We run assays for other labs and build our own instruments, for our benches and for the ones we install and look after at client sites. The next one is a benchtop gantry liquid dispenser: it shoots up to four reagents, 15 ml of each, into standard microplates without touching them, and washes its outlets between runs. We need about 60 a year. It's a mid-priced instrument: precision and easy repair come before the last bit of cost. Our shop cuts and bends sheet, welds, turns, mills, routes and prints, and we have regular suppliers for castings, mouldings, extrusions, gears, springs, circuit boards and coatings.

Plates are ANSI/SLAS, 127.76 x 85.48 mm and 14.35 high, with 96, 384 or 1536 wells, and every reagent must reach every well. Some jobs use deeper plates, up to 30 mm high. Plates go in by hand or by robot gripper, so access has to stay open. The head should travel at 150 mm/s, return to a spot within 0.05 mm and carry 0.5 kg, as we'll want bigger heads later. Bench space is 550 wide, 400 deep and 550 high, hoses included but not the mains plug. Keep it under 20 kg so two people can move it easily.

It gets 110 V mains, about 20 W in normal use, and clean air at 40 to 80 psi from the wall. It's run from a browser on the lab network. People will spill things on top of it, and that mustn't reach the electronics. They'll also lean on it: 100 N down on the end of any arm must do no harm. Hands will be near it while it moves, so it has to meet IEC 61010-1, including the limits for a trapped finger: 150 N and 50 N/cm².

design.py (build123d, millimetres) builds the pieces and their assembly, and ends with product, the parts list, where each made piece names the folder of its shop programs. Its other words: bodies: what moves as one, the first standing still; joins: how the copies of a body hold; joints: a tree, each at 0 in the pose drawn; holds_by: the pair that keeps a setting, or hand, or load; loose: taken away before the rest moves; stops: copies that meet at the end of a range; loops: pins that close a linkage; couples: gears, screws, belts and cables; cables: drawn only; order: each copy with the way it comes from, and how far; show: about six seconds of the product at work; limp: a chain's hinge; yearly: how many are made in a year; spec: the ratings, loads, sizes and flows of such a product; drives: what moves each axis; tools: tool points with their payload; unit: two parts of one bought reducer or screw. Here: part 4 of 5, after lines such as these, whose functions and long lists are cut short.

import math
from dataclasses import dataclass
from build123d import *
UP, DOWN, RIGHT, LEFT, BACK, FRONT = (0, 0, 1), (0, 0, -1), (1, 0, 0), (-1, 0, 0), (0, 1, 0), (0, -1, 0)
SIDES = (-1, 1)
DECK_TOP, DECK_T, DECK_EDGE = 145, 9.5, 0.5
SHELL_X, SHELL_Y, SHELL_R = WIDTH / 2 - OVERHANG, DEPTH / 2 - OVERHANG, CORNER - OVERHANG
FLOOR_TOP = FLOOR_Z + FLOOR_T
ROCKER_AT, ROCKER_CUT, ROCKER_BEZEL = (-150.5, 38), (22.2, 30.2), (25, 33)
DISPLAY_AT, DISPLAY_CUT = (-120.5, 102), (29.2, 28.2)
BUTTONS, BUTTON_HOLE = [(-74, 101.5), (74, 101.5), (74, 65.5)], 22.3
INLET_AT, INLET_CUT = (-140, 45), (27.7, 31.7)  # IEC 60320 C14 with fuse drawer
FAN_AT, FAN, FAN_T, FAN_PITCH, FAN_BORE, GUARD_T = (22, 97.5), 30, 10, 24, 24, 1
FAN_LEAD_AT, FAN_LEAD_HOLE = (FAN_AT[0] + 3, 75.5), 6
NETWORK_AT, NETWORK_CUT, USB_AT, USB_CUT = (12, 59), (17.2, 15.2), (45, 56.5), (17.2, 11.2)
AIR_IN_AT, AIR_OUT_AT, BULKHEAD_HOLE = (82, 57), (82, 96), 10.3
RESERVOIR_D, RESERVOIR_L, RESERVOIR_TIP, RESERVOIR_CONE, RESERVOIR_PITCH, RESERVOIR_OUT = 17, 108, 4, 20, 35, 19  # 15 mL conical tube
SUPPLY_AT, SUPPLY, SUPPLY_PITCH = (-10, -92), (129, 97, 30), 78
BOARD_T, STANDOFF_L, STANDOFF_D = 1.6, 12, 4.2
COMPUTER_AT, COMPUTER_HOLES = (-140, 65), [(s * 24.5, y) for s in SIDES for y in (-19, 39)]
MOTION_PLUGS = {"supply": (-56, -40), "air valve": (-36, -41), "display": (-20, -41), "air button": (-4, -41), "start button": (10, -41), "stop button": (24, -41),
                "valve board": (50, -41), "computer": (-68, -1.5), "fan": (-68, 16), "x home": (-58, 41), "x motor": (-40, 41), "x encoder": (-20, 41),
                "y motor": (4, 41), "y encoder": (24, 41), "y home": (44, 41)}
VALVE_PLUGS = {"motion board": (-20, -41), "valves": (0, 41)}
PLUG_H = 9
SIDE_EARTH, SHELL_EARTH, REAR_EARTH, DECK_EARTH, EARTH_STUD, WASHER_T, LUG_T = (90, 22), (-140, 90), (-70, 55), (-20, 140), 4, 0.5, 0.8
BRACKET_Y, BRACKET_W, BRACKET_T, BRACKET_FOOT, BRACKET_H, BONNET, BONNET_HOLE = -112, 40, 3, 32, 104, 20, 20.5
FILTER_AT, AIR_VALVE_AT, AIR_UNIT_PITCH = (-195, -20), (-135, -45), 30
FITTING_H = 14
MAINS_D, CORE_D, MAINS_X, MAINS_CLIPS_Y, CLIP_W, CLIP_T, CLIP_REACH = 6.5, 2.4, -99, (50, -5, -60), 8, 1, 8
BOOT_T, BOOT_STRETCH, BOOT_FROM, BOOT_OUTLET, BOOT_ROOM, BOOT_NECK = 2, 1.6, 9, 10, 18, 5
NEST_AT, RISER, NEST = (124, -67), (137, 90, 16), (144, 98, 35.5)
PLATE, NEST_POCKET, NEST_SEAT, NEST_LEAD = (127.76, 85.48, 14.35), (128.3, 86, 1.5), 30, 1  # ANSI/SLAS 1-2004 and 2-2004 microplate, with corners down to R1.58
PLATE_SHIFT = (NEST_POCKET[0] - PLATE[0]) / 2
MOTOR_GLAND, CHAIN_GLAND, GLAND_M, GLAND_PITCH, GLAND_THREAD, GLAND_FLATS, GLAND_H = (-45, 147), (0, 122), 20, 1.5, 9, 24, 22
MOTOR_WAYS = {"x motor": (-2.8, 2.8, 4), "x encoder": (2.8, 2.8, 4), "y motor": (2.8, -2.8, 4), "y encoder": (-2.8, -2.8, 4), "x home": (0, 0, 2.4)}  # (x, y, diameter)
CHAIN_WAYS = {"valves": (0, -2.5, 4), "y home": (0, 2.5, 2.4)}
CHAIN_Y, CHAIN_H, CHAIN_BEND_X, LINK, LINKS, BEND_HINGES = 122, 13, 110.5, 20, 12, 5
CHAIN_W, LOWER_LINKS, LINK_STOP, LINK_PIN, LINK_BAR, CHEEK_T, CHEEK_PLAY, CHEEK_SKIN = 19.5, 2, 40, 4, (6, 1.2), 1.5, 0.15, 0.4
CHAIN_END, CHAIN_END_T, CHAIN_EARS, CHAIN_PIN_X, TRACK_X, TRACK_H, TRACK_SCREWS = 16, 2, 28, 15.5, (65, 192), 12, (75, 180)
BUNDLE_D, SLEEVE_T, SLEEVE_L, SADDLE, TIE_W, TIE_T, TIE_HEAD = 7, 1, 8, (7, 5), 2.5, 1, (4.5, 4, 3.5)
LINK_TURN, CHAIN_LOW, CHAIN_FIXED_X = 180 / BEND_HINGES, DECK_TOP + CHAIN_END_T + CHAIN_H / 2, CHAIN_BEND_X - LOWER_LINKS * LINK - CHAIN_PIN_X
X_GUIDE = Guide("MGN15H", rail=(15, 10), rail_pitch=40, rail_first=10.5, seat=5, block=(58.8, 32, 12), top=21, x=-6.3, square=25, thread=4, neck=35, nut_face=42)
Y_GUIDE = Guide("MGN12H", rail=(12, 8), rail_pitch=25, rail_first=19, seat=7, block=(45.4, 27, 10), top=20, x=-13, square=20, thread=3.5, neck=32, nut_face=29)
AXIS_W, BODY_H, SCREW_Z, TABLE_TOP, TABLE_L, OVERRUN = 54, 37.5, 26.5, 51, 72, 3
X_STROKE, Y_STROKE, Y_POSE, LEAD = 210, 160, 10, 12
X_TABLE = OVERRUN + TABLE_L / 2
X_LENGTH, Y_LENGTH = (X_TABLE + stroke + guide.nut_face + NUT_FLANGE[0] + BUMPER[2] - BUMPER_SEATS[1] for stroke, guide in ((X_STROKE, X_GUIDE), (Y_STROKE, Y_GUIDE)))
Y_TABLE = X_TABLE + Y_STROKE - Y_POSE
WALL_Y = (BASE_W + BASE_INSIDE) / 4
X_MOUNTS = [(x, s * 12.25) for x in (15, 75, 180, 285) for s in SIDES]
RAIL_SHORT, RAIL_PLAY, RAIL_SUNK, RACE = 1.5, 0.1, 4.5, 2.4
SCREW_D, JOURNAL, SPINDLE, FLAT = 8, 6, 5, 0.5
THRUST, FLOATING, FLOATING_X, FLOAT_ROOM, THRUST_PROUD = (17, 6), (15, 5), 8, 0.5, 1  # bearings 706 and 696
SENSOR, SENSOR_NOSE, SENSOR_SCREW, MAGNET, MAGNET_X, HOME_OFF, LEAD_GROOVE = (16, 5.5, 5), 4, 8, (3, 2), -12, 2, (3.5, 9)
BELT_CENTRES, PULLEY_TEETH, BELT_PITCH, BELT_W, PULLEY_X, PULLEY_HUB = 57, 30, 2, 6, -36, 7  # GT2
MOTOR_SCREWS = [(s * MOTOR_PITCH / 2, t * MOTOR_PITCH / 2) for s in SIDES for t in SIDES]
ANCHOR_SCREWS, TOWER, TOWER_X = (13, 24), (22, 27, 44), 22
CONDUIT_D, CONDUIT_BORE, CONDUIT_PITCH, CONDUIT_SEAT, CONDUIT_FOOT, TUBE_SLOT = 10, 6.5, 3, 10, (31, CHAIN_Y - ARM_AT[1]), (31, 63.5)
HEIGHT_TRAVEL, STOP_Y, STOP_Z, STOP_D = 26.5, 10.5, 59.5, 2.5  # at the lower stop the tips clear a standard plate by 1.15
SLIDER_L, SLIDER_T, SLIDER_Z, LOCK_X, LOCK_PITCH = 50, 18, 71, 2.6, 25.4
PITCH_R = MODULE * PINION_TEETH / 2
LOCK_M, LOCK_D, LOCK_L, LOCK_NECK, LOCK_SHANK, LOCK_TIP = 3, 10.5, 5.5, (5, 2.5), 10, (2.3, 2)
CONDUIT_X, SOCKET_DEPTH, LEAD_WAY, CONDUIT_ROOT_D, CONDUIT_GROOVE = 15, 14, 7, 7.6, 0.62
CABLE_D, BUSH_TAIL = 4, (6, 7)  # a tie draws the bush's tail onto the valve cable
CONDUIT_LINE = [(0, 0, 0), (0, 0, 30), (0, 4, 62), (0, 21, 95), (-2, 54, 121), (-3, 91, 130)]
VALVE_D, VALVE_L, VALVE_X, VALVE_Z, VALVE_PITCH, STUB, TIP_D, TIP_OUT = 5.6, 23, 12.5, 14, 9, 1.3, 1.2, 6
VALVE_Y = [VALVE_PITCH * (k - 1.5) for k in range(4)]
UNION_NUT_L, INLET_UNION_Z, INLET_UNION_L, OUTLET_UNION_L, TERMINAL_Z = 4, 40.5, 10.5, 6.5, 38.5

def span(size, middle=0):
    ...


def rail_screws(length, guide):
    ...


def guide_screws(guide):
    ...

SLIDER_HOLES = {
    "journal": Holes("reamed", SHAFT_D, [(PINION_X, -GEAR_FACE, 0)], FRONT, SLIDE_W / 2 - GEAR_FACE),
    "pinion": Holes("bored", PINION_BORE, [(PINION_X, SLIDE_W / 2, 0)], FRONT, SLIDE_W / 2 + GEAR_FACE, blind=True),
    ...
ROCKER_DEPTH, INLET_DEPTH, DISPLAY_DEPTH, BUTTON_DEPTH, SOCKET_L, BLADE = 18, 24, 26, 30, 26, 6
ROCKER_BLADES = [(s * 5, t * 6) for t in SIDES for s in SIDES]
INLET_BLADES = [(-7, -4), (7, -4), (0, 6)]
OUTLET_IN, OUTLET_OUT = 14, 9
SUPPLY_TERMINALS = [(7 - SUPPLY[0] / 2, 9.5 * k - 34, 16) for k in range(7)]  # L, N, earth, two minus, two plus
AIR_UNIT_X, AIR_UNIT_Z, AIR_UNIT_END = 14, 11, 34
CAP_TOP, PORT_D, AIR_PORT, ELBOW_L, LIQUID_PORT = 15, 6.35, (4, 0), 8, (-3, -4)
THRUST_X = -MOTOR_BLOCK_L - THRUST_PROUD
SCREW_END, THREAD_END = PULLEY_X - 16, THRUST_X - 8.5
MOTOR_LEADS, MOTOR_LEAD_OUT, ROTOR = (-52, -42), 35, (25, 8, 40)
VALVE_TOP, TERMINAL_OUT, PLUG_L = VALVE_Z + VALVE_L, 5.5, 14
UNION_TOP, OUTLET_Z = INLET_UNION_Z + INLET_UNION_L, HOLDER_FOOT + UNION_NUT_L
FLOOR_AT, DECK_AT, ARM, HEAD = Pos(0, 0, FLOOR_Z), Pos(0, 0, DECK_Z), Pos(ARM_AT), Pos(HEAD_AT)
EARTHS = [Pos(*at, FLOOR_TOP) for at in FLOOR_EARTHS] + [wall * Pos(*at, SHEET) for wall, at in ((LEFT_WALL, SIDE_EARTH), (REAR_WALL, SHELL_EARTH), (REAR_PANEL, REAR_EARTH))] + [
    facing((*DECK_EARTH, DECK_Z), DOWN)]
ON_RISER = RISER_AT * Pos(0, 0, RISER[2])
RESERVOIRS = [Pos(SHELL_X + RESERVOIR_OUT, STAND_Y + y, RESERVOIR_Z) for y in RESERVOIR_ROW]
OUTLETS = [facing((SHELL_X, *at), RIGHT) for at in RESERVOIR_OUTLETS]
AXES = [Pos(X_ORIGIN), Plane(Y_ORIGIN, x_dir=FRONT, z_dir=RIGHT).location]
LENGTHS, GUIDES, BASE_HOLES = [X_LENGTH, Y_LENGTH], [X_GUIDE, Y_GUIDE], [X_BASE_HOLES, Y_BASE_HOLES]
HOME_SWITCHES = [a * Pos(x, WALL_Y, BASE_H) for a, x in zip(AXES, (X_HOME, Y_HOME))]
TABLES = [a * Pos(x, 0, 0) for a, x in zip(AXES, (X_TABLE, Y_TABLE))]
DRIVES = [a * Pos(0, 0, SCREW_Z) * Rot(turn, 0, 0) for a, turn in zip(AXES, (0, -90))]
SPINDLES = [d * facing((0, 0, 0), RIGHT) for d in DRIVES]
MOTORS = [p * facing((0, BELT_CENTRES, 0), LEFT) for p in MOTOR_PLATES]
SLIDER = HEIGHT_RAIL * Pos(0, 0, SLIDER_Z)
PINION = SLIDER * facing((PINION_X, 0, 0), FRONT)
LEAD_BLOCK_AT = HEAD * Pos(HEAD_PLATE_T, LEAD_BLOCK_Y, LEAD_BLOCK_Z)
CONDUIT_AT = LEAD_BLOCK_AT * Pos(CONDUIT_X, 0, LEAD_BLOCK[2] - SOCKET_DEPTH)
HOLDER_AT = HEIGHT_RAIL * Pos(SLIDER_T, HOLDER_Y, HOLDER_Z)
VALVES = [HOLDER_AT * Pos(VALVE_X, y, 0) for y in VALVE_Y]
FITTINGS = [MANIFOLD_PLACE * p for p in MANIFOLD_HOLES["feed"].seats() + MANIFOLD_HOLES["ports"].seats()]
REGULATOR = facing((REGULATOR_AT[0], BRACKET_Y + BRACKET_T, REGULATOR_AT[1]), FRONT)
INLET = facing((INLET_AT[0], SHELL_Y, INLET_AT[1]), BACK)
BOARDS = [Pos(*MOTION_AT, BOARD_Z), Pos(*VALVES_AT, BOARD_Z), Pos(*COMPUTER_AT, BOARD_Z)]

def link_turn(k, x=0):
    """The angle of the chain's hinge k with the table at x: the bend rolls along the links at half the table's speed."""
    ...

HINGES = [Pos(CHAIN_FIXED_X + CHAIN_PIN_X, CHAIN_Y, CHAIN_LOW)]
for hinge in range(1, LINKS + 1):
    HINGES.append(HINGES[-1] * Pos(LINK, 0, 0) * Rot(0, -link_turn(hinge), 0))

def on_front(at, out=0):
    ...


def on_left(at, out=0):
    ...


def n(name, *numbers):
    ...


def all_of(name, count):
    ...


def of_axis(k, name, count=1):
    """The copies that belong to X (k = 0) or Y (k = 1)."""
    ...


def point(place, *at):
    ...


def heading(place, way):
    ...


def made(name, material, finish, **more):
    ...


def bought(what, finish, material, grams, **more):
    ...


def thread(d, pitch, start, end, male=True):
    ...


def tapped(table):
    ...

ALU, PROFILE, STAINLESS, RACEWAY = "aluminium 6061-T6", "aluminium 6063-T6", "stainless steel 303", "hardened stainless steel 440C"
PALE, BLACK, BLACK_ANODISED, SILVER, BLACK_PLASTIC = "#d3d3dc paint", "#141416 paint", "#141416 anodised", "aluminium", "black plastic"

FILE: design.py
STANDARD = {
    "FOOT 20x3.5": ["Foot"], "STANDOFF M3x12": ["Standoff"], "STANDOFF M2.5x12": ["Computer standoff"], "STUD M3x8": ["Panel stud"], "STUD M4x12": ["Earth stud", "Wall earth stud"],
    "CLINCH M3": ["Clinch nut", "Rear nut", "Reservoir rack nut"], "MAGNET 3x2": ["Magnet"], "INSERT M3x5": ["Anchor insert"], "ISO4032 M3": ["Panel nut"], "ISO10511 M4": ["Earth nut"], "ISO10511 M6x0.75": ["Locknut"],
    "ISO2338 3x8": ["End pin", "Leg pin"], "ISO2338 3x12": ["Table pin"], "ISO2338 4x10": ["Base pin", "Nest pin"], "ISO2338 4x16": ["Trough pin"], "ORING 6x1.5": ["Post ring"],
    "ISO4026 M3x3": ["Gib screw"], "ISO4026 M3x4": ["Pulley screw", "Knob set screw"], "BEARING 696": ["End outer ring", "End inner ring"],
    "ISO4762 M2.5x16": ["Stop screw"], "ISO4762 M3x6": ["Height rail screw"], "ISO4762 M3x10": ["Nut screw", "Motor screw", "X rail screw", "X mount screw"],
    "ISO4762 M3x8": ["Air unit screw", "Y rail screw", "Strip clamp screw", "Lead block screw", "Holder screw"],
    "ISO4762 M3x12": ["Plunger block screw", "Motor plate screw", "Anchor screw"], "ISO4762 M3x16": ["Guide screw", "Riser screw"], "ISO4762 M3x20": ["Manifold screw", "Nest screw"],
    "ISO4762 M3x30": ["Motor block screw", "End block screw"], "ISO4762 M4x16": ["Adapter screw"],
    "ISO7380 M3x5": ["Cleat screw", "Rear screw", "Reservoir rack screw", "Mains clip screw"], "ISO7380 M3x6": ["Top cleat screw", "Supply screw", "Board screw", "Bracket screw", "Chain screw"], "ISO7380 M3x16": ["Fan screw"],
    "ISO7380 M3x30": ["Belt cover screw"], "ISO7380 M4x6": ["Earth screw"], "ISO7380 M5x10": ["Wall screw"], "ISO7380 M5x12": ["Floor screw", "Y mount screw"],
    "ISO10642 M2.5x6": ["Track screw"], "ISO10642 M3x8": ["Side cover screw", "Table cover screw"], "ISO10642 M3x10": ["End cap screw"], "ISO10642 M4x12": ["Head plate screw"],
    "ISO10642 M5x12": ["Y sunk screw"], "ISO10642 M5x16": ["Leg screw"], "ISO10642 M5x20": ["Deck screw"],
    "ISO7045 M1.6x3": ["Vernier screw"], "ISO7045 M2x4": ["Scale screw"], "ISO7045 M2x6": ["Rack screw"], "ISO7045 M2x10": ["Switch screw"], "ISO7045 M2.5x6": ["Computer screw"],
}
STEPPER = "NEMA 17 stepper motor 24 V 1.5 A 0.42 N m with 200-line encoder"
SWITCH, DISPLAY = "rocker switch, two-pole, 250 V 16 A, snap-in 22 x 30", "digital pressure switch 0-15 psi, 24 V 1 W, snap-in, with cover"
PUSH, STOP, COMPUTER = "push button 22 mm, changeover, 24 V 2 A", "latching push button 22 mm, two opening contacts, 24 V 2 A", "single-board computer 5 V 6 W"
THRUST_BEARING, VESSEL = "angular contact ball bearing 706, 6 x 17 x 6", "reservoir 15 mL with pressure cap, PTFE membrane in its air port"
MICROVALVE = "solenoid microvalve 24 V, 0.5 W in pulses of 0.25 A, with unions and 0.2 mm tip"
M5_PORT, BULKHEAD = [thread(5, 0.8, (0, 0, 0), (0, 0, -4.5))], [thread(10, 1, (0, 0, 0), (0, 0, -OUTLET_IN))]
GLAND = [thread(GLAND_M, GLAND_PITCH, (0, 0, 0), (0, 0, -GLAND_THREAD))]

pieces = {
    **made("Floor", "mild steel S235", "zinc steel"), **made("Post", ALU, SILVER), **made("Shell", "steel DC01", PALE), **made("Cleat", "steel DC01", PALE),
    **made("Side panel", "steel DC01", PALE), **made("Rear panel", "steel DC01", PALE), **made("Connector plate", "aluminium 5052-H32", SILVER), **made("Fan guard", "stainless steel 304", "stainless steel"),
    **made("Regulator bracket", "mild steel S235", "zinc steel"), **made("Manifold", ALU, BLACK_ANODISED), **made("Motion board", "FR4", "green plastic"), **made("Valve board", "FR4", "green plastic"),
    **made("Deck", ALU, "#0c2557 anodised"), **made("Chain track", PROFILE, SILVER), **made("Trough", "PP", "#eeeef2 plastic"), **made("Bath", "PP", "#eeeef2 plastic"), **made("Riser", ALU, "#232327 anodised"), **made("Nest", ALU, BLACK_ANODISED), **made("Plunger block", ALU, BLACK_ANODISED),
    **made("Plate spring", "stainless spring steel 301", "stainless steel", flexible=True), **made("Reservoir rack", "stainless steel 304", "stainless steel"),
    **made("Gib spring", "spring steel", "steel"),
    **made("X base", PROFILE, SILVER), **made("Y base", PROFILE, SILVER), **made("X side cover", PROFILE, SILVER), **made("Y side cover", PROFILE, SILVER),
    **made("X strip", "stainless steel 304", "stainless steel"), **made("Y strip", "stainless steel 304", "stainless steel"),
    **made("Motor block", ALU, SILVER), **made("End block", ALU, SILVER), **made("X table", ALU, SILVER), **made("Y table", ALU, SILVER), **made("Motor plate", ALU, "#3a3d48 anodised"),
    **made("End cap", "PA12", "#1c1c20 plastic"), **made("Strip clamp", "PA12", "#3a3b40 plastic"), **made("Table cover", "PA12", "light grey plastic"), **made("Belt cover", "PA12", BLACK_PLASTIC),
    **made("Adapter", ALU, SILVER), **made("Y bracket", ALU, "#3c3c3c anodised"), **made("Cable anchor", "PA12", BLACK_PLASTIC),
    **made("Head plate", ALU, BLACK_ANODISED), **made("Lead block", ALU, BLACK_ANODISED), **made("Height rail", ALU, BLACK_ANODISED), **made("Slider", ALU, BLACK_ANODISED, threads=tapped(SLIDER_HOLES)),
    **made("Rack", "brass C360", "brass"), **made("Gib", "brass C360", "brass"), **made("Bush", "brass C360", "brass"), **made("Pinion", STAINLESS, "stainless steel"),
    **made("Knob", STAINLESS, "stainless steel"), **made("Lock screw", STAINLESS, "stainless steel", threads=[thread(3, 0.5, (0, 0, LOCK_TIP[1]), (0, 0, LOCK_SHANK - 1))]),
    **made("Scale", "stainless steel 304", "blackened steel"), **made("Vernier", "stainless steel 304", "blackened steel"),
    **made("Valve holder", ALU, "#a81c28 anodised"), **made("Valve clamp", "acetal (POM)", "#f07a1c plastic"),
    **{name: {"bought": what, **({"finish": "stainless steel"} if what.startswith("ISO") else {})} for what, names in STANDARD.items() for name in names},
    "Fan": bought("fan 30 x 30 x 10, 24 V 1 W", BLACK_PLASTIC, "PBT-GF30", 9),
    "Network socket": bought("RJ45 panel coupler, snap-in", BLACK_PLASTIC, "ABS", 10),
    "USB socket": bought("USB-A panel coupler, snap-in", BLACK_PLASTIC, "ABS", 8),
    "Air inlet": bought("bulkhead push-in fitting 1/4 in, M10x1", "chrome", "brass", 14, threads=BULKHEAD),
    "Air outlet": bought("bulkhead push-in fitting 4 mm, self-sealing, M10x1", "chrome", "brass", 12, threads=BULKHEAD),
    "Reservoir outlet": bought("bulkhead push-in fitting 1/8 in, self-sealing, M10x1", "chrome", "brass", 12, threads=BULKHEAD),
    "Bulkhead nut": bought("panel nut M10x1", "chrome", "brass", 2, threads=[thread(10, 1, (0, 0, 0), (0, 0, 3), False)]),
    "Mains switch": bought(SWITCH, BLACK_PLASTIC, "PA6", 12), "Rocker": bought(SWITCH, "#c4101a plastic", "PC", 2),
    "Pressure display": bought(DISPLAY, BLACK_PLASTIC, "PBT-GF30", 40), "Display key": bought(DISPLAY, "light grey plastic", "ABS", 0.1), "Display cover": bought(DISPLAY, "clear", "PC", 2),
    "Button": bought(PUSH, "stainless steel", "stainless steel", 28, threads=[thread(22, 1, (0, 0, 0), (0, 0, -14))]),
    "Stop button": bought(STOP, "stainless steel", "stainless steel", 28, threads=[thread(22, 1, (0, 0, 0), (0, 0, -14))]), "Stop face": bought(STOP, BLACK_PLASTIC, "PC", 1),
    "Button face": bought(PUSH, BLACK_PLASTIC, "PC", 1), "Start face": bought(PUSH, "#6c6c72 plastic", "PC", 0.5), "Start ring": bought(PUSH, "#b8b8c0 plastic", "PC", 0.5),
    "Button nut": bought("panel nut M22x1", "chrome", "brass", 4, threads=[thread(22, 1, (0, 0, 0), (0, 0, 3), False)]),
    "Mains inlet": bought("mains inlet IEC C14 250 V 10 A with fuse T2A, snap-in", BLACK_PLASTIC, "PA6", 20),
    "Inlet boot": bought("insulating boot for a C14 inlet, side outlet", "black rubber", "rubber", 8),
    "Switch boot": bought("insulating boot for a 22 x 30 rocker, side outlet", "black rubber", "rubber", 7),
    "Mains clip": bought("P-clip for 6.5 mm cable", "white plastic", "PA6", 0.5),
    "Deck seal": bought("self-adhesive EPDM sponge strip, 3 mm square", "black rubber", "foam", 3),
    "Earth lug": bought("ring terminal M4", "brass", "brass", 0.4),
    "Toothed washer": bought("toothed lock washer DIN 6798 M4", "zinc steel", "spring steel", 0.15),
    "Fan grommet": bought("grommet 6 x 3.6", "black rubber", "rubber EPDM", 0.2),
    "Power supply": bought("enclosed power supply 110-230 V to 24 V 4.5 A 108 W", SILVER, "aluminium", 340,
                           threads=[thread(3, 0.5, (s * SUPPLY_PITCH / 2, 0, 0), (s * SUPPLY_PITCH / 2, 0, 4), False) for s in SIDES]),
    "Computer": bought(COMPUTER, "green plastic", "FR4", 30), "Computer port": bought(COMPUTER, "stainless steel", "steel", 5),
    "Regulator": bought("precision air regulator 0-15 psi, inlet 150 psi", BLACK, "zinc", 140, threads=[thread(BONNET, 1, (0, 0, 0), (0, 0, 12))]),
    "Regulator nut": bought("panel nut M20x1", "chrome", "brass", 5, threads=[thread(BONNET, 1, (0, 0, 0), (0, 0, 4), False)]),
    "Air filter": bought("in-line air filter 5 micron", "white plastic", "PC", 25),
    "Air valve": bought("solenoid valve 3/2, venting when off, 24 V 1.5 W", "grey plastic", "PBT-GF30", 60),
    "Air fitting": bought("push-in fitting M5 for 4 mm tube, with seal", "chrome", "brass", 3, threads=M5_PORT),
    "Reservoir fitting": bought("push-in fitting M5 for 1/8 in tube, with seal", "chrome", "brass", 3, threads=M5_PORT),
    "Manifold plug": bought("blanking plug M5 with seal", "chrome", "brass", 2, threads=M5_PORT),
    "Relief valve": bought("relief valve M5, 20 psi", "brass", "brass", 7, threads=M5_PORT),
    "Motor gland": bought("cable gland M20x1.5, IP68, split insert 4 x 4 and 1 x 2.4", BLACK_PLASTIC, "PA6", 11, threads=GLAND),
    "Chain gland": bought("cable gland M20x1.5, IP68, split insert 1 x 4 and 1 x 2.4", BLACK_PLASTIC, "PA6", 11, threads=GLAND),
    "Microplate": bought("microplate, 384 wells, ANSI/SLAS", BLACK_PLASTIC, "PS", 55, prop=True),
    "Reservoir": bought(VESSEL, "clear", "PP", 6), "Reservoir cap": bought(VESSEL, BLACK_PLASTIC, "PP", 5),
    "Chain link": bought("link of cable chain 13 x 19.5, pitch 20, bend radius 29", "#1e1e22 plastic", "PA6", 2),
    "Chain end": bought("pivoting end bracket of the cable chain, with pins and tie saddle", BLACK_PLASTIC, "PA6", 3),
    "Chain moving end": bought("pivoting end bracket of the cable chain, with holes and tie saddle", BLACK_PLASTIC, "PA6", 3),
    "Bundle sleeve": bought("silicone sleeve, bore 7, wall 1", "grey plastic", "silicone", 0.2),
    "Chain tie": bought("cable tie, 2.5 wide", BLACK_PLASTIC, "PA6", 0.2), "Lead tie": bought("cable tie, 2.5 wide, short", BLACK_PLASTIC, "PA6", 0.1),
    "Bumper": bought("urethane buffer ring 16 x 9 x 8, 90 Shore A", "black rubber", "rubber", 1.3),
    "Home switch": bought("flat Hall proximity switch, 24 V NPN", BLACK_PLASTIC, "PBT-GF30", 1),
    "Shim": bought("shim ring 14 x 17 x 0.2", "steel", "steel", 0.1),
    "Thrust outer ring": bought(THRUST_BEARING, "steel", "bearing steel 100Cr6", 4.5), "Thrust inner ring": bought(THRUST_BEARING, "steel", "bearing steel 100Cr6", 1.8),
    "Motor": bought(STEPPER, BLACK, "steel", 340, threads=[thread(3, 0.5, (x, y, 0), (x, y, -5), False) for x, y in MOTOR_SCREWS]), "Rotor": bought(STEPPER, "steel", "steel", 110),
    "Pulley": bought("timing pulley GT2, 30 teeth, bore 5", SILVER, "aluminium", 8, threads=[thread(3, 0.5, (0, 7, PULLEY_HUB / 2), (0, 2, PULLEY_HUB / 2), False)]),
    "Belt": bought("timing belt GT2 174 x 6", "black rubber", "rubber", 1.5),
    "Lead bush": bought("push-in sleeved grommet for 4 mm cable", "black rubber", "rubber EPDM", 0.4),
    "Conduit": bought("corrugated conduit 10 mm", BLACK_PLASTIC, "PA6", 6),
    "Conduit screw": bought("cone-point set screw ISO 4027 M2.5x4", "blackened steel", "steel", 0.1, threads=[thread(2.5, 0.45, (0, 0, 0), (0, 0, -2.85))]),
    "Knob screw": bought("slotted large-head screw DIN 921 M3x6", "stainless steel", "stainless steel", 1, threads=[thread(3, 0.5, (0, 0, 0), (0, 0, -6))]),
    "Clamp screw": bought("knurled thumb screw M2.5x16", "stainless steel", "stainless steel", 2, threads=[thread(2.5, 0.45, (0, 0, 0), (0, 0, -16))]),
    "Valve": bought(MICROVALVE, "stainless steel", "stainless steel 316", 2), "Tip": bought(MICROVALVE, "stainless steel", "stainless steel 316", 0.1),
    "Inlet union": bought(MICROVALVE, "#c9b088 plastic", "PEEK", 0.2), "Outlet union": bought(MICROVALVE, "#c9b088 plastic", "PEEK", 0.15),
    "Union nut": bought(MICROVALVE, "stainless steel", "stainless steel 316", 0.4),
    "Valve plug": bought("two-pin valve plug, keyed", "white plastic", "PA6", 0.4),
}
for axis, length, guide, rail_grams, block_grams in zip("XY", LENGTHS, GUIDES, (1.06, 0.65), (92, 54)):
    rail_set, screw_set = f"stainless linear guide {guide.name}, rail {length - 2 * RAIL_SHORT:g}", f"stainless ball screw {SCREW_D} x {LEAD}, {length + FLOATING_X + 6.5 - SCREW_END:g} long, with flanged nut"
    pieces[f"{axis} rail"] = bought(rail_set, "steel", RACEWAY, round(rail_grams * length))
    pieces[f"{axis} guide block"] = bought(rail_set, "steel", RACEWAY, block_grams, threads=[
        thread(3, 0.5, (x, y, guide.top - guide.seat), (x, y, guide.top - guide.seat - guide.thread), False) for x, y in guide_screws(guide)])
    pieces[f"{axis} ball screw"] = bought(screw_set, "steel", RACEWAY, round(0.36 * length + 15), threads=[thread(JOURNAL, 0.75, (0, 0, THREAD_END), (0, 0, THRUST_X + 1))])
    pieces[f"{axis} ball nut"] = bought(screw_set, "steel", RACEWAY, 38)


for name in ("Panel stud", "Wall earth stud"):  # pressed in before the powder coat, with their threads masked
    pieces[name]["finish"] = PALE


def carriage(k):
    a = "XY"[k]
    return [f"{a} guide block-1", f"{a} ball nut-1", f"{a} table-1", *of_axis(k, "Magnet"), *of_axis(k, "Nut screw", 2), *of_axis(k, "Guide screw", 4),
            *of_axis(k, "Table cover"), *of_axis(k, "Table cover screw", 2), *of_axis(k, "Table pin", 2)]


def spindle(k):
    return [f"{'XY'[k]} ball screw-1", *of_axis(k, "Thrust inner ring", 2), *of_axis(k, "End inner ring"), *of_axis(k, "Locknut"), *n("Pulley", 2 * k + 1), *n("Pulley screw", 2 * k + 1)]


def shaft(k):
    return [*of_axis(k, "Rotor"), *n("Pulley", 2 * k + 2), *n("Pulley screw", 2 * k + 2)]


Y_HOUSING = ["Y base-1", "Y rail-1", "Y strip-1", *all_of("Y rail screw", len(rail_screws(Y_LENGTH, Y_GUIDE))), *all_of("Y side cover", 2)] + [c for name, count in {
    "Base pin": 2, "End pin": 4, "Motor block": 1, "Motor block screw": 4, "End block": 1, "End block screw": 4, "Bumper": 2, "Home switch": 1, "Switch screw": 1, "Shim": 1, "Thrust outer ring": 2,
    "End outer ring": 1, "Motor plate": 1, "Motor plate screw": 4, "Motor": 1, "Motor screw": 4, "Belt": 1, "Belt cover": 1, "Belt cover screw": 2, "Side cover screw": 4,
    "Strip clamp": 1, "Strip clamp screw": 2, "End cap": 1, "End cap screw": 2}.items() for c in of_axis(1, name, count)]
VALVE_SETS = [[*n("Valve", k), *n("Inlet union", k), *n("Outlet union", k), *n("Union nut", k, k + 4), *n("Tip", k)] for k in range(1, 5)]
bodies = {
    "frame": ["Floor-1"],
    "arm": [*carriage(0), "Adapter-1", *all_of("Adapter screw", 4), "Y bracket-1", *all_of("Leg pin", 2), *all_of("Leg screw", 3), *all_of("Y mount screw", 2), "Y sunk screw-1", "Cable anchor-1",
            *all_of("Anchor screw", 2), *all_of("Anchor insert", 2), "Chain moving end-1", *n("Chain screw", 3, 4), "Bundle sleeve-2", "Chain tie-2", *Y_HOUSING],
    "head": [*carriage(1), "Head plate-1", *all_of("Head plate screw", 4), "Lead block-1", *all_of("Lead block screw", 2), "Lead bush-1", "Lead tie-1", "Conduit-1", "Conduit screw-1", "Height rail-1",
             *all_of("Height rail screw", 4), "Rack-1", *all_of("Rack screw", 2), "Scale-1", *all_of("Scale screw", 2)],
    "slider": ["Slider-1", "Gib-1", *all_of("Gib spring", 2), *all_of("Gib screw", 2), *all_of("Lock screw", 2), "Stop screw-1", "Vernier-1", *all_of("Vernier screw", 2), "Bush-1", "Valve holder-1", *all_of("Holder screw", 2),
               *sum(VALVE_SETS, []), *all_of("Valve plug", 4), "Valve clamp-1", *all_of("Clamp screw", 2)],
    "knob": ["Pinion-1", "Knob-1", "Knob set screw-1", "Knob screw-1"],
    **{f"link {k + 1}": n("Chain link", k + 1) for k in range(LINKS)}, "plate": ["Microplate-1"],
    "x screw": spindle(0), "x rotor": shaft(0), "y screw": spindle(1), "y rotor": shaft(1),
}


def joined(how, copies, to):
    return [[c, to, how] for c in copies]


# The screws of both axes, the arm and the head are set with thread-locker, but for the thumbscrews.
joins = [
    *joined("glue", all_of("Foot", 4), "Floor-1"), *joined("press", all_of("Standoff", 8) + all_of("Computer standoff", 4) + all_of("Earth stud", 6), "Floor-1"),
    *joined("weld", all_of("Cleat", 7), "Shell-1"), *joined("snap", ["Mains switch-1", "Pressure display-1", "Mains inlet-1"], "Shell-1"),
    *joined("press", all_of("Rear nut", 6) + all_of("Reservoir rack nut", 2) + ["Wall earth stud-2"], "Shell-1"), ["Wall earth stud-3", "Rear panel-1", "press"],
    *joined("press", all_of("Panel stud", 6) + ["Wall earth stud-1"], "Side panel-1"), *joined("press", all_of("Clinch nut", 4), "Connector plate-1"),
    *joined("snap", ["Network socket-1", "USB socket-1", "Fan grommet-1"], "Connector plate-1"), *joined("press", all_of("Leg pin", 2), "Adapter-1"),
    *joined("press", all_of("Trough pin", 2) + all_of("Nest pin", 2), "Deck-1"), *joined("press", n("Nest pin", 3, 4), "Riser-1"), ["Deck seal-1", "Deck-1", "glue"],
    ["Inlet boot-1", "Mains inlet-1", "press"], ["Switch boot-1", "Mains switch-1", "press"], ["Lead tie-1", "Lead bush-1", "tie"],
    *[[f"Chain tie-{k}", held, "tie"] for k, end in ((1, "Chain end-1"), (2, "Chain moving end-1")) for held in (end, f"Bundle sleeve-{k}")],
    ["Trough-1", "Deck-1", "rests"], ["Bath-1", "Deck-1", "rests"], *joined("rests", all_of("Reservoir", 4), "Reservoir rack-1"),
    *joined("solder", all_of("Computer port", 3), "Computer-1"), *joined("clamp", all_of("Valve", 4), "Valve clamp-1"),
    *joined("press", ["Conduit-1", "Lead bush-1"], "Lead block-1"), ["Bush-1", "Slider-1", "press"],
    *joined("press", all_of("Anchor insert", 2), "Cable anchor-1"),  # knurled, and melted in
    *[[f"Valve plug-{k}", f"Valve-{k}", "press"] for k in range(1, 5)],  # each is held by its sprung contacts, and pulls off by hand
]
for k, axis in enumerate("XY"):
    joins += [*joined("press", of_axis(k, "Base pin", 2) + of_axis(k, "End pin", 4), f"{axis} base-1"), *joined("press", of_axis(k, "Table pin", 2), f"{axis} table-1"),
              [f"Bumper-{2 * k + 1}", f"Motor block-{k + 1}", "press"], [f"Bumper-{2 * k + 2}", f"End block-{k + 1}", "press"],
              [f"Magnet-{k + 1}", f"{axis} table-1", "glue"], [f"End inner ring-{k + 1}", f"{axis} ball screw-1", "press"]]


def put(copies, way=UP, travel=60, **more):
    return {"put": [copies] if isinstance(copies, str) else copies, "from": list(way), "travel": travel, **more}


def earth_steps(way, *numbers):
    return [put(n(name, *numbers), way, 15) for name in ("Toothed washer", "Earth lug", "Earth nut")]


def axis_steps(k):
    """Builds the X axis (k = 0) or the Y axis (k = 1) on its base up to its motor plate, and closes it. The end blocks are dowelled; the nut is tightened last, with the table run to the far bearing."""
    a, mine = "XY"[k], lambda name, count=1: of_axis(k, name, count)
    far, motor_end, side, other, top, under = (heading(AXES[k], way) for way in (RIGHT, LEFT, BACK, FRONT, UP, DOWN))
    guide, places = GUIDES[k], rail_screws(LENGTHS[k], GUIDES[k])
    hidden = [f"{a} rail screw-{i + 1}" for i, x in enumerate(places) if abs(x - (X_TABLE, Y_TABLE)[k] - guide.x) < guide.block[0] / 2 + 4]
    return [
        put(mine("Home switch"), top, 20), put(mine("Switch screw"), top, 20), put([f"{a} rail-1", f"{a} guide block-1"], top, 30),
        put([c for c in all_of(f"{a} rail screw", len(places)) if c not in hidden], top, 30),
        put(hidden, top, 30, aside={f"{a} guide block-1": [60 * (1 - 2 * k) * v for v in far]}),
        put(f"@{a} carriage", top, 40), put(mine("Guide screw", 4), top, 40),
        put(f"@{a} motor block", motor_end, 70), put(mine("Motor block screw", 4), motor_end, 70),
        put(f"@{a} end block", far, 40), put(mine("End block screw", 4), far, 40),
        put(mine("End outer ring") + mine("End inner ring"), far, 30), put(mine("Shim"), motor_end, 50),
        *[put([outer, inner], motor_end, 50) for outer, inner in zip(mine("Thrust outer ring", 2)[::-1], mine("Thrust inner ring", 2)[::-1])],
        put(mine("Locknut"), motor_end, 35), put(mine("Motor plate"), motor_end, 40), put(mine("Motor plate screw", 4), motor_end, 40), put(mine("Nut screw", 2), far, 12),
        put(f"{a} side cover-1", other, 30), put(f"{a} side cover-2", side, 30),
        put(mine("Side cover screw", 4)[:2], other, 20), put(mine("Side cover screw", 4)[2:], side, 20),
        put(f"{a} strip-1", top, 30), put(mine("Strip clamp"), top, 30), put(mine("Strip clamp screw", 2), top, 30),
        put(mine("End cap"), far, 40), put(mine("End cap screw", 2), top, 20),
        put(mine("Table cover"), top, 20), put(mine("Table cover screw", 2), top, 20), put(mine("Table pin", 2), top, 20),
    ]


def drive_steps(k):
    mine, motor_end = lambda name, count=1: of_axis(k, name, count), heading(AXES[k], LEFT)
    return [
        put(mine("Motor") + mine("Rotor"), heading(AXES[k], RIGHT), 40), put(mine("Motor screw", 4), motor_end, 40),
        put(f"@{'XY'[k]} belt", motor_end, 30), put(mine("Pulley screw", 2), heading(DRIVES[k], UP), 25),  # the motor is slack in its slots till both pulleys are on
        put(mine("Belt cover"), motor_end, 30), put(mine("Belt cover screw", 2), motor_end, 40),
    ]


def axis_groups(k):
    a, pins = "XY"[k], of_axis(k, "End pin", 4)
    far, motor_end, side, under = (heading(AXES[k], way) for way in (RIGHT, LEFT, BACK, DOWN))
    return [
        {"group": f"{a} bed", "steps": [put(f"{a} base-1"), put(of_axis(k, "Base pin", 2), under, 15), put(pins[:2], motor_end, 15), put(pins[2:], far, 15)]},
        {"group": f"{a} carriage", "steps": [put(f"{a} table-1"), put(of_axis(k, "Magnet"), side, 15), put([f"{a} ball screw-1", f"{a} ball nut-1"], far, 320)]},
        {"group": f"{a} belt", "steps": [put(of_axis(k, "Pulley", 2)), {"put": of_axis(k, "Belt"), "in_place": "wound"}]},  # looped round the two loose pulleys
        {"group": f"{a} motor block", "steps": [put(of_axis(k, "Motor block")), put(f"Bumper-{2 * k + 1}", far, 15)]},
        {"group": f"{a} end block", "steps": [put(of_axis(k, "End block")), put(f"Bumper-{2 * k + 2}", motor_end, 15)]},
    ]


order = [
    put("Floor-1"), put(all_of("Standoff", 8) + all_of("Computer standoff", 4) + all_of("Earth stud", 6), DOWN, 20), put(all_of("Foot", 4), DOWN, 10),
    put(all_of("Post", 4)), put(all_of("Floor screw", 4), DOWN, 20), *earth_steps(UP, *range(1, 7)),
    put(all_of("Mains clip", 3), UP, 20), put(all_of("Mains clip screw", 3), UP, 20),
    put("Power supply-1"), put(all_of("Supply screw", 2), DOWN, 15), put(["Motion board-1", "Valve board-1"]), put(all_of("Board screw", 8)),
    put(["Computer-1", *all_of("Computer port", 3)]), put(all_of("Computer screw", 4)),
    put(["Air filter-1", "Air valve-1"]), put(all_of("Air unit screw", 4)),
    put("Manifold-1"), put(all_of("Manifold screw", 2)), put("Air fitting-1", LEFT, 15), put([*n("Air fitting", 2, 3), *all_of("Reservoir fitting", 4), "Relief valve-1"]), put("Manifold plug-1", RIGHT, 15),
    {"group": "shell", "steps": [put("Shell-1"), put(n("Cleat", 1, 2, 5, 6), BACK, 20), put(n("Cleat", 3, 4, 7), FRONT, 20), put(all_of("Rear nut", 6), FRONT, 10),
                                 put(all_of("Reservoir rack nut", 2), LEFT, 10), put("Wall earth stud-2", BACK, 15)]},
    put("@shell", UP, 150), put(all_of("Cleat screw", 4), UP, 140), put(n("Wall screw", 5, 6, 7, 8), RIGHT, 20), *earth_steps(FRONT, 8),
    put(["Mains switch-1", "Rocker-1"], FRONT, 35), put(["Pressure display-1", *all_of("Display key", 4), "Display cover-1"], FRONT, 45), put("Mains inlet-1", BACK, 40),
    put("Switch boot-1", BACK, 20), put("Inlet boot-1", FRONT, 25),
    {"group": "regulator", "steps": [put("Regulator bracket-1"), put("Regulator-1", BACK), put("Regulator nut-1", FRONT)]},
    {"put": ["@regulator"], "path": [[0, 20, 0], [0, 0, 140]]}, put(all_of("Bracket screw", 2), DOWN, 15),
    put(["Button-1", "Button face-1"], FRONT, 40), put(["Button-2", "Start face-1", "Start ring-1"], FRONT, 40), put(["Stop button-1", "Stop face-1"], FRONT, 40),
    put(all_of("Button nut", 3), BACK, 40), put(all_of("Reservoir outlet", 4), RIGHT, 25), put(n("Bulkhead nut", 3, 4, 5, 6), LEFT, 20),
    {"group": "connector plate", "steps": [put("Connector plate-1"), put(all_of("Clinch nut", 4), RIGHT, 10)]},
    {"group": "side panel", "steps": [
        put("Side panel-1"), put(all_of("Panel stud", 6) + ["Wall earth stud-1"], LEFT, 15), *earth_steps(RIGHT, 7), put("@connector plate", RIGHT, 15), put(all_of("Panel nut", 6), RIGHT, 15),
        put(["Fan-1", "Fan grommet-1", "Network socket-1", "USB socket-1", "Air inlet-1", "Air outlet-1"], LEFT, 35), put("Fan guard-1", LEFT, 15), put(all_of("Fan screw", 4), LEFT, 25),
        put(all_of("Bulkhead nut", 2), RIGHT, 20)]},
    put("@side panel", LEFT, 40), put(n("Wall screw", 1, 2, 3, 4), LEFT, 20),
    *axis_groups(0),
    {"group": "deck", "steps": [
        put("Deck-1"), put("Deck seal-1", DOWN, 10), put(all_of("Trough pin", 2) + all_of("Nest pin", 2), UP, 40),
        put("Toothed washer-10", DOWN, 10), put("Earth lug-10", DOWN, 10), put("Earth screw-1", DOWN, 15),
        put("@X bed"), put(all_of("X mount screw", len(X_MOUNTS)), UP, 30), *axis_steps(0), *drive_steps(0), put(["Motor gland-1", "Chain gland-1"], UP, 20)]},
    put(all_of("Post ring", 4), UP, 10), put("@deck"), put(all_of("Deck screw", 4), UP, 70), put(all_of("Top cleat screw", 3), DOWN, 140),
    {"group": "adapter", "steps": [put("Adapter-1"), put(all_of("Leg pin", 2), LEFT, 15)]}, put("@adapter", UP, 25), put(all_of("Adapter screw", 4), UP, 25),
    {"group": "anchor", "steps": [put("Cable anchor-1"), put(all_of("Anchor insert", 2), UP, 15)]},
    put("@anchor", RIGHT, 30), put(all_of("Anchor screw", 2), RIGHT, 25), put("Chain track-1", UP, 20), put(all_of("Track screw", 2), UP, 20),
    put(["Chain end-1", "Chain moving end-1"], UP, 30), put(all_of("Chain screw", 4), UP, 25),
    *[{"put": [link], "in_place": "opened"} for link in all_of("Chain link", LINKS)],  # each link's cheeks are sprung open over the pins before it
    *axis_groups(1), {"group": "Y axis", "steps": [put("@Y bed"), *axis_steps(1), put("Y bracket-1", LEFT, 70), put(all_of("Y mount screw", 2) + ["Y sunk screw-1"], LEFT, 20), *drive_steps(1)]},
    put("@Y axis", LEFT, 80), put(all_of("Leg screw", 3), LEFT, 25),
    put("Head plate-1", RIGHT, 20), put(all_of("Head plate screw", 4), RIGHT, 20), put("Lead block-1", RIGHT, 20), put(all_of("Lead block screw", 2), RIGHT, 25), put("Lead bush-1", DOWN, 10),
    put("Height rail-1", RIGHT, 20), put(all_of("Height rail screw", 4), RIGHT, 15), put("Rack-1", RIGHT, 15), put(all_of("Rack screw", 2), RIGHT, 15),
    put("Scale-1", FRONT, 10), put(all_of("Scale screw", 2), FRONT, 10),
    {"group": "slider", "steps": [put("Slider-1"), put("Pinion-1", BACK, 55), put("Bush-1", BACK, 15), put("Vernier-1", FRONT, 10), put(all_of("Vernier screw", 2), FRONT, 10)]},
    put("@slider", UP, 45), put("Gib-1", UP, 55), put(all_of("Lock screw", 2) + all_of("Gib spring", 2), FRONT, 20), put(all_of("Gib screw", 2), FRONT, 15), put("Stop screw-1", RIGHT, 25),
    put("Knob-1", FRONT, 30), put("Knob screw-1", FRONT, 15), put("Knob set screw-1", UP, 15),
    put("Valve holder-1", RIGHT, 20), put(all_of("Holder screw", 2), RIGHT, 25), *[put(copies, UP, 65) for copies in VALVE_SETS],
    put("Valve clamp-1", RIGHT, 15), put(all_of("Clamp screw", 2), RIGHT, 25), put(all_of("Valve plug", 4), RIGHT, 15), put("Conduit-1", UP, 40), put("Conduit screw-1", BACK, 10),
    {"group": "rear panel", "steps": [put("Rear panel-1"), put("Wall earth stud-3", BACK, 15), *earth_steps(FRONT, 9)]},
    put("@rear panel", BACK, 30), put(all_of("Rear screw", 6), BACK, 15),
    put(all_of("Bundle sleeve", 2), UP, 15), *[{"put": [tie], "in_place": "tied"} for tie in (*all_of("Chain tie", 2), "Lead tie-1")],
    {"group": "riser", "steps": [put("Riser-1"), put(n("Nest pin", 3, 4), UP, 15)]},
    put("@riser", UP, 40), put(all_of("Riser screw", 2), UP, 30), put("Nest-1", UP, 40), put(all_of("Nest screw", 2), UP, 60), put("Plate spring-1", LEFT, 15), put("Plunger block-1", LEFT, 15),
    put(all_of("Plunger block screw", 2), LEFT, 20), put("Trough-1", UP, 30), put("Bath-1", UP, 30), put("Reservoir rack-1", RIGHT, 20), put(all_of("Reservoir rack screw", 2), RIGHT, 40),
    *[put([f"Reservoir-{k}", f"Reservoir cap-{k}"], UP, 120) for k in range(1, 5)], put("Microplate-1", UP, 20),
]

# Rails: mains 110 V 1 A from the fused inlet through the rocker to the supply, in two-core sheathed cable. Its earth has a stud of its own on the floor; supply, shell, both panels and deck each have their wire.
# 24 V 4.5 A from the supply to the motion board: fan 0.05 A, display 0.04 A, home switches 0.02 A, stop relay 0.02 A.
# Switched 24 V, through the stop relay and then a transistor that ramps it up at 2 A, so that the contact closes without current.
#   Its own shunt and surge diode hold it under 32 V when a hand pushes an axis and the motor generates. It feeds
#   two stepper drivers of 2.5 A, at eighth steps of 7.5 micrometres and in fast decay (fixed at 0.45 A a phase, four cores of 0.34 mm2), the air valve 0.06 A,
#   and the valve board, where one transistor a channel gives its microvalve 24 V and 0.25 A for a timed millisecond and a second holds it with 0.064 A (0.39 W), by the eight-core cable in chain and conduit.
# The latching stop button has two opening contacts: one drops the relay, the other shuts transistor and drivers and tells the controller, which closes the relay again only at the start button.
# 5 V 2 A from the converter on the motion board: computer 1.2 A, controller 0.1 A, encoders 0.1 A. The valve board has its own converter, 0.05 A.
# Encoders, home switches, buttons and the display's pressure signal each have an input on the motion board; its plugs are alike only where their pins are. The level axes have no brakes.
def cable(d, finish, *points, body="frame"):
    """Each point is (place, direction), or (body, place, direction)."""
    return {"d": d, "finish": finish, "through": [[p[0] if len(p) == 3 else body, [round(v, 2) for v in p[-2]], list(p[-1])] for p in points]}


def plug(name, shift=0):
    board, (x, y) = (BOARDS[0], MOTION_PLUGS[name]) if name in MOTION_PLUGS else (BOARDS[1], VALVE_PLUGS[name])
    return point(board, x + shift, y, BOARD_T + PLUG_H)


def rise(place, z):
    return *place[:2], z


def arch(start, end, z):
    """Up from one place, and down onto another."""
    level = (Vector(end) - Vector(start))
    return (start, UP), (rise(list((Vector(start) + Vector(end)) / 2), z), Vector(level.X, level.Y).normalized()), (end, DOWN)


def in_bundle(angle, d):
    """Where a line lies against the wall of the sleeve, as (y, z)."""
    return tuple((BUNDLE_D - d) / 2 * f(math.radians(angle)) for f in (math.cos, math.sin))


def in_chain(y, z):
    """From the tie at the fixed end, loose through each link, to the tie at the moving end."""
    links = [(f"link {k + 1}", point(at, LINK / 2, 1.2 * y, 1.2 * z), heading(at, RIGHT)) for k, at in enumerate(HINGES[:-1])]
    return [*[("frame", point(HINGES[0], x, y, z), RIGHT) for x in span(SLEEVE_L, -CHAIN_PIN_X)], *links, *[("arm", point(HINGES[-1], x, y, z), LEFT) for x in span(SLEEVE_L, CHAIN_PIN_X)]]


def core(sheath, side):
    """One of the two cores, which lie side by side in a sheath."""
    return [(Vector(place) + Vector(UP).cross(Vector(way)).normalized() * side * CORE_D / 2, way) for place, way in sheath]


def gland_mouth(name):
    (x, y), (dx, dy, d) = (MOTOR_GLAND, MOTOR_WAYS[name]) if name in MOTOR_WAYS else (CHAIN_GLAND, CHAIN_WAYS[name])
    return x + dx, y + dy, DECK_TOP + GLAND_H


def into_gland(name):
    """Down through a gland in the deck, which grips the cable, and on to its plug."""
    mouth, end = gland_mouth(name), plug(name)
    return (mouth, DOWN), (rise(mouth, 115), DOWN), (rise(end, 45), DOWN), (end, DOWN)


def chain_to_gland(name):
    x, y, z = gland_mouth(name)
    bend = z - CHAIN_LOW
    return ((x + 3 * bend, y, CHAIN_LOW + 1), LEFT), ((x + 2 * bend, y, z), UP), ((x + bend, y, z + bend), LEFT), *into_gland(name)


def backward(points):
    return [(*p[:-1], tuple(-v for v in p[-1])) for p in points[::-1]]


TERMINALS = [point(Pos(*SUPPLY_AT, FLOOR_TOP), *at) for at in SUPPLY_TERMINALS]
INLET_TABS = [point(INLET, *at, -INLET_DEPTH - BLADE) for at in INLET_BLADES]
ROCKER_TABS = [point(on_front(ROCKER_AT), *at, -ROCKER_DEPTH - BLADE) for at in ROCKER_BLADES]
PORTS_AT = [point(p, 0, 0, FITTING_H) for p in FITTINGS]
CONDUIT_CROWN, CONDUIT_ROOT = point(CONDUIT_AT, *CONDUIT_LINE[-1]), point(ARM, *CONDUIT_FOOT, TOWER[2])

LEAD_MOUTH = point(LEAD_BLOCK_AT, CONDUIT_X, 0, -BUSH_TAIL[1])
ARCH = [("arm", rise(CONDUIT_ROOT, CONDUIT_ROOT[2] - CONDUIT_SEAT + 1), UP), ("arm", rise(CONDUIT_ROOT, 280), UP), ("head", CONDUIT_CROWN, FRONT)]
RUBBER, GREY, AIR, EARTH = "black rubber", "grey plastic", "#58b83c plastic", "#9bbf30 plastic"
CORES = (("brown plastic", 1), ("blue plastic", -1))
INLET_NECK, ROCKER_NECK = ([point(at, side * ((cut[0] - BOOT_STRETCH) / 2 + out), y, -depth - BLADE - BOOT_OUTLET) for y in ys for out in (BOOT_T, BOOT_T + BOOT_NECK)]
                           for at, side, cut, depth, ys in ((INLET, -1, INLET_CUT, INLET_DEPTH, [y for x, y in INLET_BLADES[1:]]),
                                                            (on_front(ROCKER_AT), 1, ROCKER_CUT, ROCKER_DEPTH, [y for x, y in ROCKER_BLADES[::2]])))
FEED = [*[(at, RIGHT) for at in INLET_NECK[:2]], ((MAINS_X, 94, 28), (0, -0.8, -0.6)), *[((MAINS_X, y, FLOOR_TOP + CLIP_T + MAINS_D / 2), FRONT) for y in (MAINS_CLIPS_Y[0] + 5, MAINS_CLIPS_Y[-1] - 5)],
        ((MAINS_X, -100, 32), (0, -0.7, 0.7)), *[(at, LEFT) for at in ROCKER_NECK[:1:-1]]]
SWITCHED = [*[(at, RIGHT) for at in ROCKER_NECK[:2]], ((-105, -128, 31), RIGHT), ((-82, (TERMINALS[0][1] + TERMINALS[1][1]) / 2, 33), RIGHT)]
LUGS = [point(p, 0, -5, WASHER_T + LUG_T) for p in EARTHS]


def home_lead(k, body):
    """From the switch along the base's wall, and out through the motor block."""
    back, out = heading(AXES[k], LEFT), heading(AXES[k], BACK)
    return [(body, point(HOME_SWITCHES[k], -SENSOR_NOSE, 0, SENSOR[2] / 2), back), (body, point(AXES[k], 0, WALL_Y, SCREW_Z), back), (body, point(AXES[k], -7.3, AXIS_W / 2 + 1.8, SCREW_Z), out)]


def air_port(at, end):
    return at[0] + AIR_UNIT_X, at[1] + end * AIR_UNIT_END, FLOOR_TOP + AIR_UNIT_Z


cables = [
    cable(MAINS_D, BLACK_PLASTIC, *FEED), cable(MAINS_D, BLACK_PLASTIC, *SWITCHED),
    *[cable(CORE_D, colour, (INLET_TABS[k], FRONT), *core(FEED, side), (ROCKER_TABS[3 - k], FRONT)) for k, (colour, side) in enumerate(CORES)],
    *[cable(CORE_D, colour, (ROCKER_TABS[1 - k], BACK), *core(SWITCHED, -side), (TERMINALS[k], DOWN)) for k, (colour, side) in enumerate(CORES)],
    cable(2.4, EARTH, (INLET_TABS[2], FRONT), *[(at, RIGHT) for at in INLET_NECK[2:]], (rise(LUGS[0], 34), DOWN), (LUGS[0], DOWN)),
    cable(2.4, EARTH, (LUGS[1], UP), ((-90, 119, 17), FRONT), ((-90, -50, 17), FRONT), ((-84, -96, 40), (0.6, -0.8, 0)), (TERMINALS[2], DOWN)),
    cable(2.4, EARTH, (LUGS[6], RIGHT), ((-176, 104, 20), (0.5, 0.8, 0)), ((-150, 116, 20), RIGHT), ((-98, 120, 22), RIGHT), (LUGS[2], DOWN)),
    cable(2.4, EARTH, (LUGS[7], FRONT), ((-110, 135, 80), RIGHT), (LUGS[3], DOWN)),
    cable(2.4, EARTH, (LUGS[8], FRONT), ((-58, 120, 62), (0.8, -0.3, 0.5)), (LUGS[4], DOWN)),
    cable(2.4, EARTH, (LUGS[9], DOWN), ((-5, 145, 75), DOWN), (LUGS[5], DOWN)),
    cable(2.4, "red plastic", *arch(TERMINALS[6], plug("supply", -2.5), 56)), cable(2.4, BLACK_PLASTIC, *arch(TERMINALS[4], plug("supply", 2.5), 62)),
    cable(4, GREY, *arch(plug("valve board"), plug("motion board"), 60)),
    cable(3.5, GREY, *arch(plug("computer"), point(BOARDS[2], 24.5, 25, 10), 56)),
    *[cable(4, colour, (point(on_left(at), 0, 0, -SOCKET_L), RIGHT), ((x - 13, -8, 56), FRONT), ((x, -22, 38), DOWN), ((x, 0, 24), BACK), (point(BOARDS[2], x - COMPUTER_AT[0], -36, BOARD_T + 7), BACK))
      for at, x, colour in ((NETWORK_AT, COMPUTER_AT[0] - 18, "blue plastic"), (USB_AT, COMPUTER_AT[0], BLACK_PLASTIC))],
    *[cable(3, GREY, (point(on_front(at), 0, 0, -BUTTON_DEPTH), BACK), (rise(plug(name), 48), DOWN), (plug(name), DOWN)) for at, name in zip(BUTTONS, ("air button", "start button", "stop button"))],
    cable(3, BLACK_PLASTIC, (point(on_front(DISPLAY_AT), 0, 7, -DISPLAY_DEPTH), BACK), (rise(plug("display"), 55), DOWN), (plug("display"), DOWN)),
    cable(2.5, BLACK_PLASTIC, *arch((AIR_VALVE_AT[0] + AIR_UNIT_X, AIR_VALVE_AT[1], FLOOR_TOP + 34), plug("air valve"), 72)),
    *[cable(1.2, colour, ((-SHELL_X - 4.5, y, FAN_AT[1] - FAN / 2), DOWN), ((-SHELL_X - 0.5, y, FAN_LEAD_AT[1]), RIGHT), ((-190, y, FAN_LEAD_AT[1]), RIGHT), (plug("fan", s), DOWN))
      for s, colour in zip(SIDES, ("red plastic", BLACK_PLASTIC)) for y in [FAN_LEAD_AT[0] + 0.7 * s]],
    # Motor and encoder cables: those of X lie behind its motor. Those of Y hang free from motor to gland in loops 300 and 270 long; the far end of X needs 160
    *[cable(4, RUBBER, (point(MOTORS[0], -MOTOR_LEAD_OUT, 0, z), BACK), ((-77 - 6 * k, 174 + 5 * k, 175 + 4 * k), (1, 0, 0.4)), ((-52 - 6 * k, 162, 180 + 6 * k), (0.65, -0.75, 0)), *into_gland(name))
      for k, (z, name) in enumerate(zip(MOTOR_LEADS, ("x encoder", "x motor")))],
    *[cable(4, RUBBER, ("arm", point(MOTORS[1], -MOTOR_LEAD_OUT, 0, z), LEFT), (bulge, (-0.05, 0.7, -0.7)), (low, (0.7, 0.2, -0.7)), ((low[0] + 24, y, low[2] - 10), RIGHT),
            ((-104, y, 190), RIGHT), ((-72, y - 2, 190), RIGHT), *into_gland(name))
      for z, name, bulge, low, y in ((MOTOR_LEADS[0], "y encoder", (-207, 118, 211), (-180, 153, 162), 152), (MOTOR_LEADS[1], "y motor", (-200, 124, 212), (-180, 158, 178), 156.5))],
    cable(2.4, RUBBER, *home_lead(0, "frame"), (point(AXES[0], -7.3, 34.7, SCREW_Z + 6), UP), *[(point(AXES[0], x, 34.7, SCREW_Z + 14), RIGHT) for x in (1, 42)],
          ((MOTOR_GLAND[0] + 3, 132, 180), BACK), *into_gland("x home")),
    cable(2.4, RUBBER, *home_lead(1, "arm"), ("arm", (-73, 119, 200), (0.6, 0.8, 0)), ("arm", (-57, 127, 204), RIGHT), ("arm", (-52, 127, 204), RIGHT),
          *backward(in_chain(*in_bundle(11, 2.4))), *chain_to_gland("y home")),
    # The valve cable, the flexing half of its conduit, and its four white leads
    cable(CABLE_D, GREY, *backward(chain_to_gland("valves")), *in_chain(*in_bundle(127, CABLE_D)), *ARCH,
          *[("head", point(CONDUIT_AT, *p), way) for p, way in zip(CONDUIT_LINE[4:0:-1], ((0.05, -0.9, -0.45), (0.03, -0.65, -0.75), (0, -0.27, -0.96), DOWN))], ("head", LEAD_MOUTH, DOWN)),
    cable(CONDUIT_D, BLACK_PLASTIC, *ARCH),
    *[cable(1.6, "white plastic", ("head", (LEAD_MOUTH[0], LEAD_MOUTH[1] + 0.8 * k - 1.2, LEAD_MOUTH[2]), DOWN), ("head", (-18, -77 + 1.7 * k, 249), RIGHT),
            ((22 - 2 * k, VALVE_Y[k] / 2 - 92, 268), (0.1, -0.6, 0.8)), (point(place, TERMINAL_OUT + PLUG_L, 0, TERMINAL_Z), LEFT), body="slider") for k, place in enumerate(VALVES)],
    # Air: inlet, filter, regulator, valve, manifold; from there to the display, the outlet and the four reservoirs
    cable(6.35, "blue plastic", (point(on_left(AIR_IN_AT), 0, 0, -14), RIGHT), ((-176, 62, 44), FRONT), (air_port(FILTER_AT, 1), FRONT)),
    cable(6.35, "blue plastic", (air_port(FILTER_AT, -1), FRONT), ((-172, -74, 36), UP), ((-171, -44, 68), UP), (point(REGULATOR, -9, 0, -45), FRONT)),
    cable(6.35, "blue plastic", (point(REGULATOR, 9, 0, -45), BACK), ((-125, -20, 80), (0.3, 0.8, -0.5)), ((-121, 9, 38), DOWN), (air_port(AIR_VALVE_AT, 1), FRONT)),
    cable(4, "blue plastic", (air_port(AIR_VALVE_AT, -1), FRONT), ((-105, -97, 12), RIGHT), ((-90, -80, 10), BACK), ((-90, 85, 10), BACK), ((-68, PORTS_AT[0][1], 12.5), RIGHT), (PORTS_AT[0], RIGHT)),
    cable(4, AIR, (PORTS_AT[1], UP), ((-20, 60, 110), (-0.7, -0.7, 0)), (point(on_front(DISPLAY_AT), 0, -6, -DISPLAY_DEPTH - 8), FRONT)),
    cable(4, AIR, (PORTS_AT[2], UP), ((0, 98, 92), LEFT), (point(on_left(AIR_OUT_AT), 0, 0, -OUTLET_IN), LEFT)),
    *[cable(3.2, AIR, (port, UP), (point(outlet, 0, 0, -OUTLET_IN), RIGHT)) for port, outlet in zip(PORTS_AT[3:], OUTLETS)],
    # Outside, each air line hangs in a loop 170 long: a cap lifts clear of its reservoir with both tubes on it
    *[cable(3.2, AIR, (point(outlet, 0, 0, OUTLET_OUT), RIGHT), (point(at, 5, -17.5, -10), DOWN), (point(at, 5, -17.5, -42), DOWN), (point(at, 16, -9, -56), (0.8, 0.6, 0)),
            (point(at, 27, 0, -42), UP), (point(at, 27, 0, 0), UP), (point(at, AIR_PORT[0] + ELBOW_L, AIR_PORT[1], CAP_TOP), LEFT)) for outlet, at in zip(OUTLETS, RESERVOIRS)],
    # Liquid: a PTFE tube from the bottom of each reservoir, loose along the deck behind the X axis, through the chain and over the arch, to its valve
    *[cable(1.6, "#e4e4ee plastic", (point(at, 0, 0, 3 - RESERVOIR_L), UP), (point(at, *LIQUID_PORT, -10), UP), (point(at, *LIQUID_PORT, CAP_TOP), UP),
            (point(at, -4, -2, 35), UP), ((228 - k, 62 + 13.5 * k, 182 - 6 * k), (-0.1 * k * k, 1 - 0.3 * k, 0)), ((214, lane, 164 - 2 * k), (-0.8, 0.1, -0.6)), ((180, lane, 146), LEFT), ((42, lane, 146), LEFT),
            ((28 + 1.7 * k, 112, 147), BACK), *in_chain(*in_bundle(-36 * (k + 1), 1.6)),
            ("arm", point(ARM, TUBE_SLOT[0] + 3 - 2 * k, TUBE_SLOT[1], TOWER[2] - 12), UP), ("arm", point(ARM, TUBE_SLOT[0] + 3 - 2 * k, TUBE_SLOT[1], 85), UP),
            ("head", (-23 - 3 * k, 15, 425 - 4 * k), FRONT), ("slider", point(VALVES[k], 0, 0, UNION_TOP + UNION_NUT_L), DOWN)) for k, at in enumerate(RESERVOIRS) for lane in [97.5 + 1.7 * k]],
]

KNOB_RATIO = PITCH_R * math.pi / 180
TIPS = point(HOLDER_AT, VALVE_X, 0, -TIP_OUT)
FIRST_COLUMN, LAST_COLUMN = (NEST_AT[0] + PLATE_SHIFT + s * 11.5 * 4.5 - TIPS[0] for s in SIDES)
ROWS = [NEST_AT[1] - TIPS[1] + 4.5 * k for k in (-4.5, -3.5, 3.5, 4.5)]


def with_chain(*moves):
    """Each move is (where to, seconds)."""
    steps, now = [], {"x": 0, "y": 0, "knob": 0}
    for to, seconds in moves:
        start, now = now, now | to
        low, high = sorted((start["x"], now["x"]))
        shares = sorted((x - start["x"]) / (now["x"] - start["x"]) for x in range(0, X_STROKE, 2 * LINK) if low < x < high) + [1]
        for before, share in zip([0] + shares, shares):
            pose = {joint: start[joint] + share * (now[joint] - start[joint]) for joint in now}
            links = {f"link {k + 1}": link_turn(k, pose["x"]) - link_turn(k) for k in range(LINKS - 1) if k != LOWER_LINKS + BEND_HINGES - 1}
            steps.append({"move": pose | links, "seconds": round(seconds * (share - before), 3), "steady": len(shares) > 1})
    return steps


product = {
    "name": "Benchtop liquid dispenser", "yearly": 60, "pieces": pieces, "bodies": bodies, "joins": joins,
    "joints": [
        {"name": "x", "type": "slide", "on": "frame", "moves": "arm", "at": point(TABLES[0], X_GUIDE.x, 0, X_GUIDE.seat + X_GUIDE.rail[1] - RACE), "axis": RIGHT, "range": [0, X_STROKE]},
        {"name": "y", "type": "slide", "on": "arm", "moves": "head", "at": point(TABLES[1], Y_GUIDE.x, 0, Y_GUIDE.seat + Y_GUIDE.rail[1] - RACE), "axis": BACK, "range": [-Y_POSE, Y_STROKE - Y_POSE]},
        {"name": "height", "type": "slide", "on": "head", "moves": "slider", "at": point(SLIDER, LOCK_X, 0, -10), "axis": UP, "range": [-HEIGHT_TRAVEL, 0], "holds_by": ["Gib-1", "Height rail-1"]},
        {"name": "knob", "type": "hinge", "on": "slider", "moves": "knob", "at": point(PINION), "axis": FRONT, "range": [-HEIGHT_TRAVEL / KNOB_RATIO, 0], "holds_by": ["Gib-1", "Height rail-1"]},
        *[{"name": f"link {k + 1}", "type": "hinge", "on": f"link {k}" if k else "frame", "moves": f"link {k + 1}", "at": point(HINGES[k]), "axis": FRONT,
           "range": [-link_turn(k), LINK_STOP - link_turn(k)], "limp": True} for k in range(LINKS)],
        {"name": "plate", "type": "slide", "on": "frame", "moves": "plate", "at": point(ON_RISER, 0, 0, NEST_SEAT), "axis": UP, "range": [0, 250], "loose": True},
        *[{"name": f"{a} {what}", "type": "hinge", "on": on, "moves": f"{a} {what}", "at": point(at), "axis": way}
          for k, (a, on, way) in enumerate((("x", "frame", RIGHT), ("y", "arm", BACK))) for what, at in (("screw", SPINDLES[k]), ("rotor", MOTORS[k]))],
    ],
    "loops": [{"between": [f"link {LINKS}", "arm"], "at": point(HINGES[-1]), "axis": FRONT}],
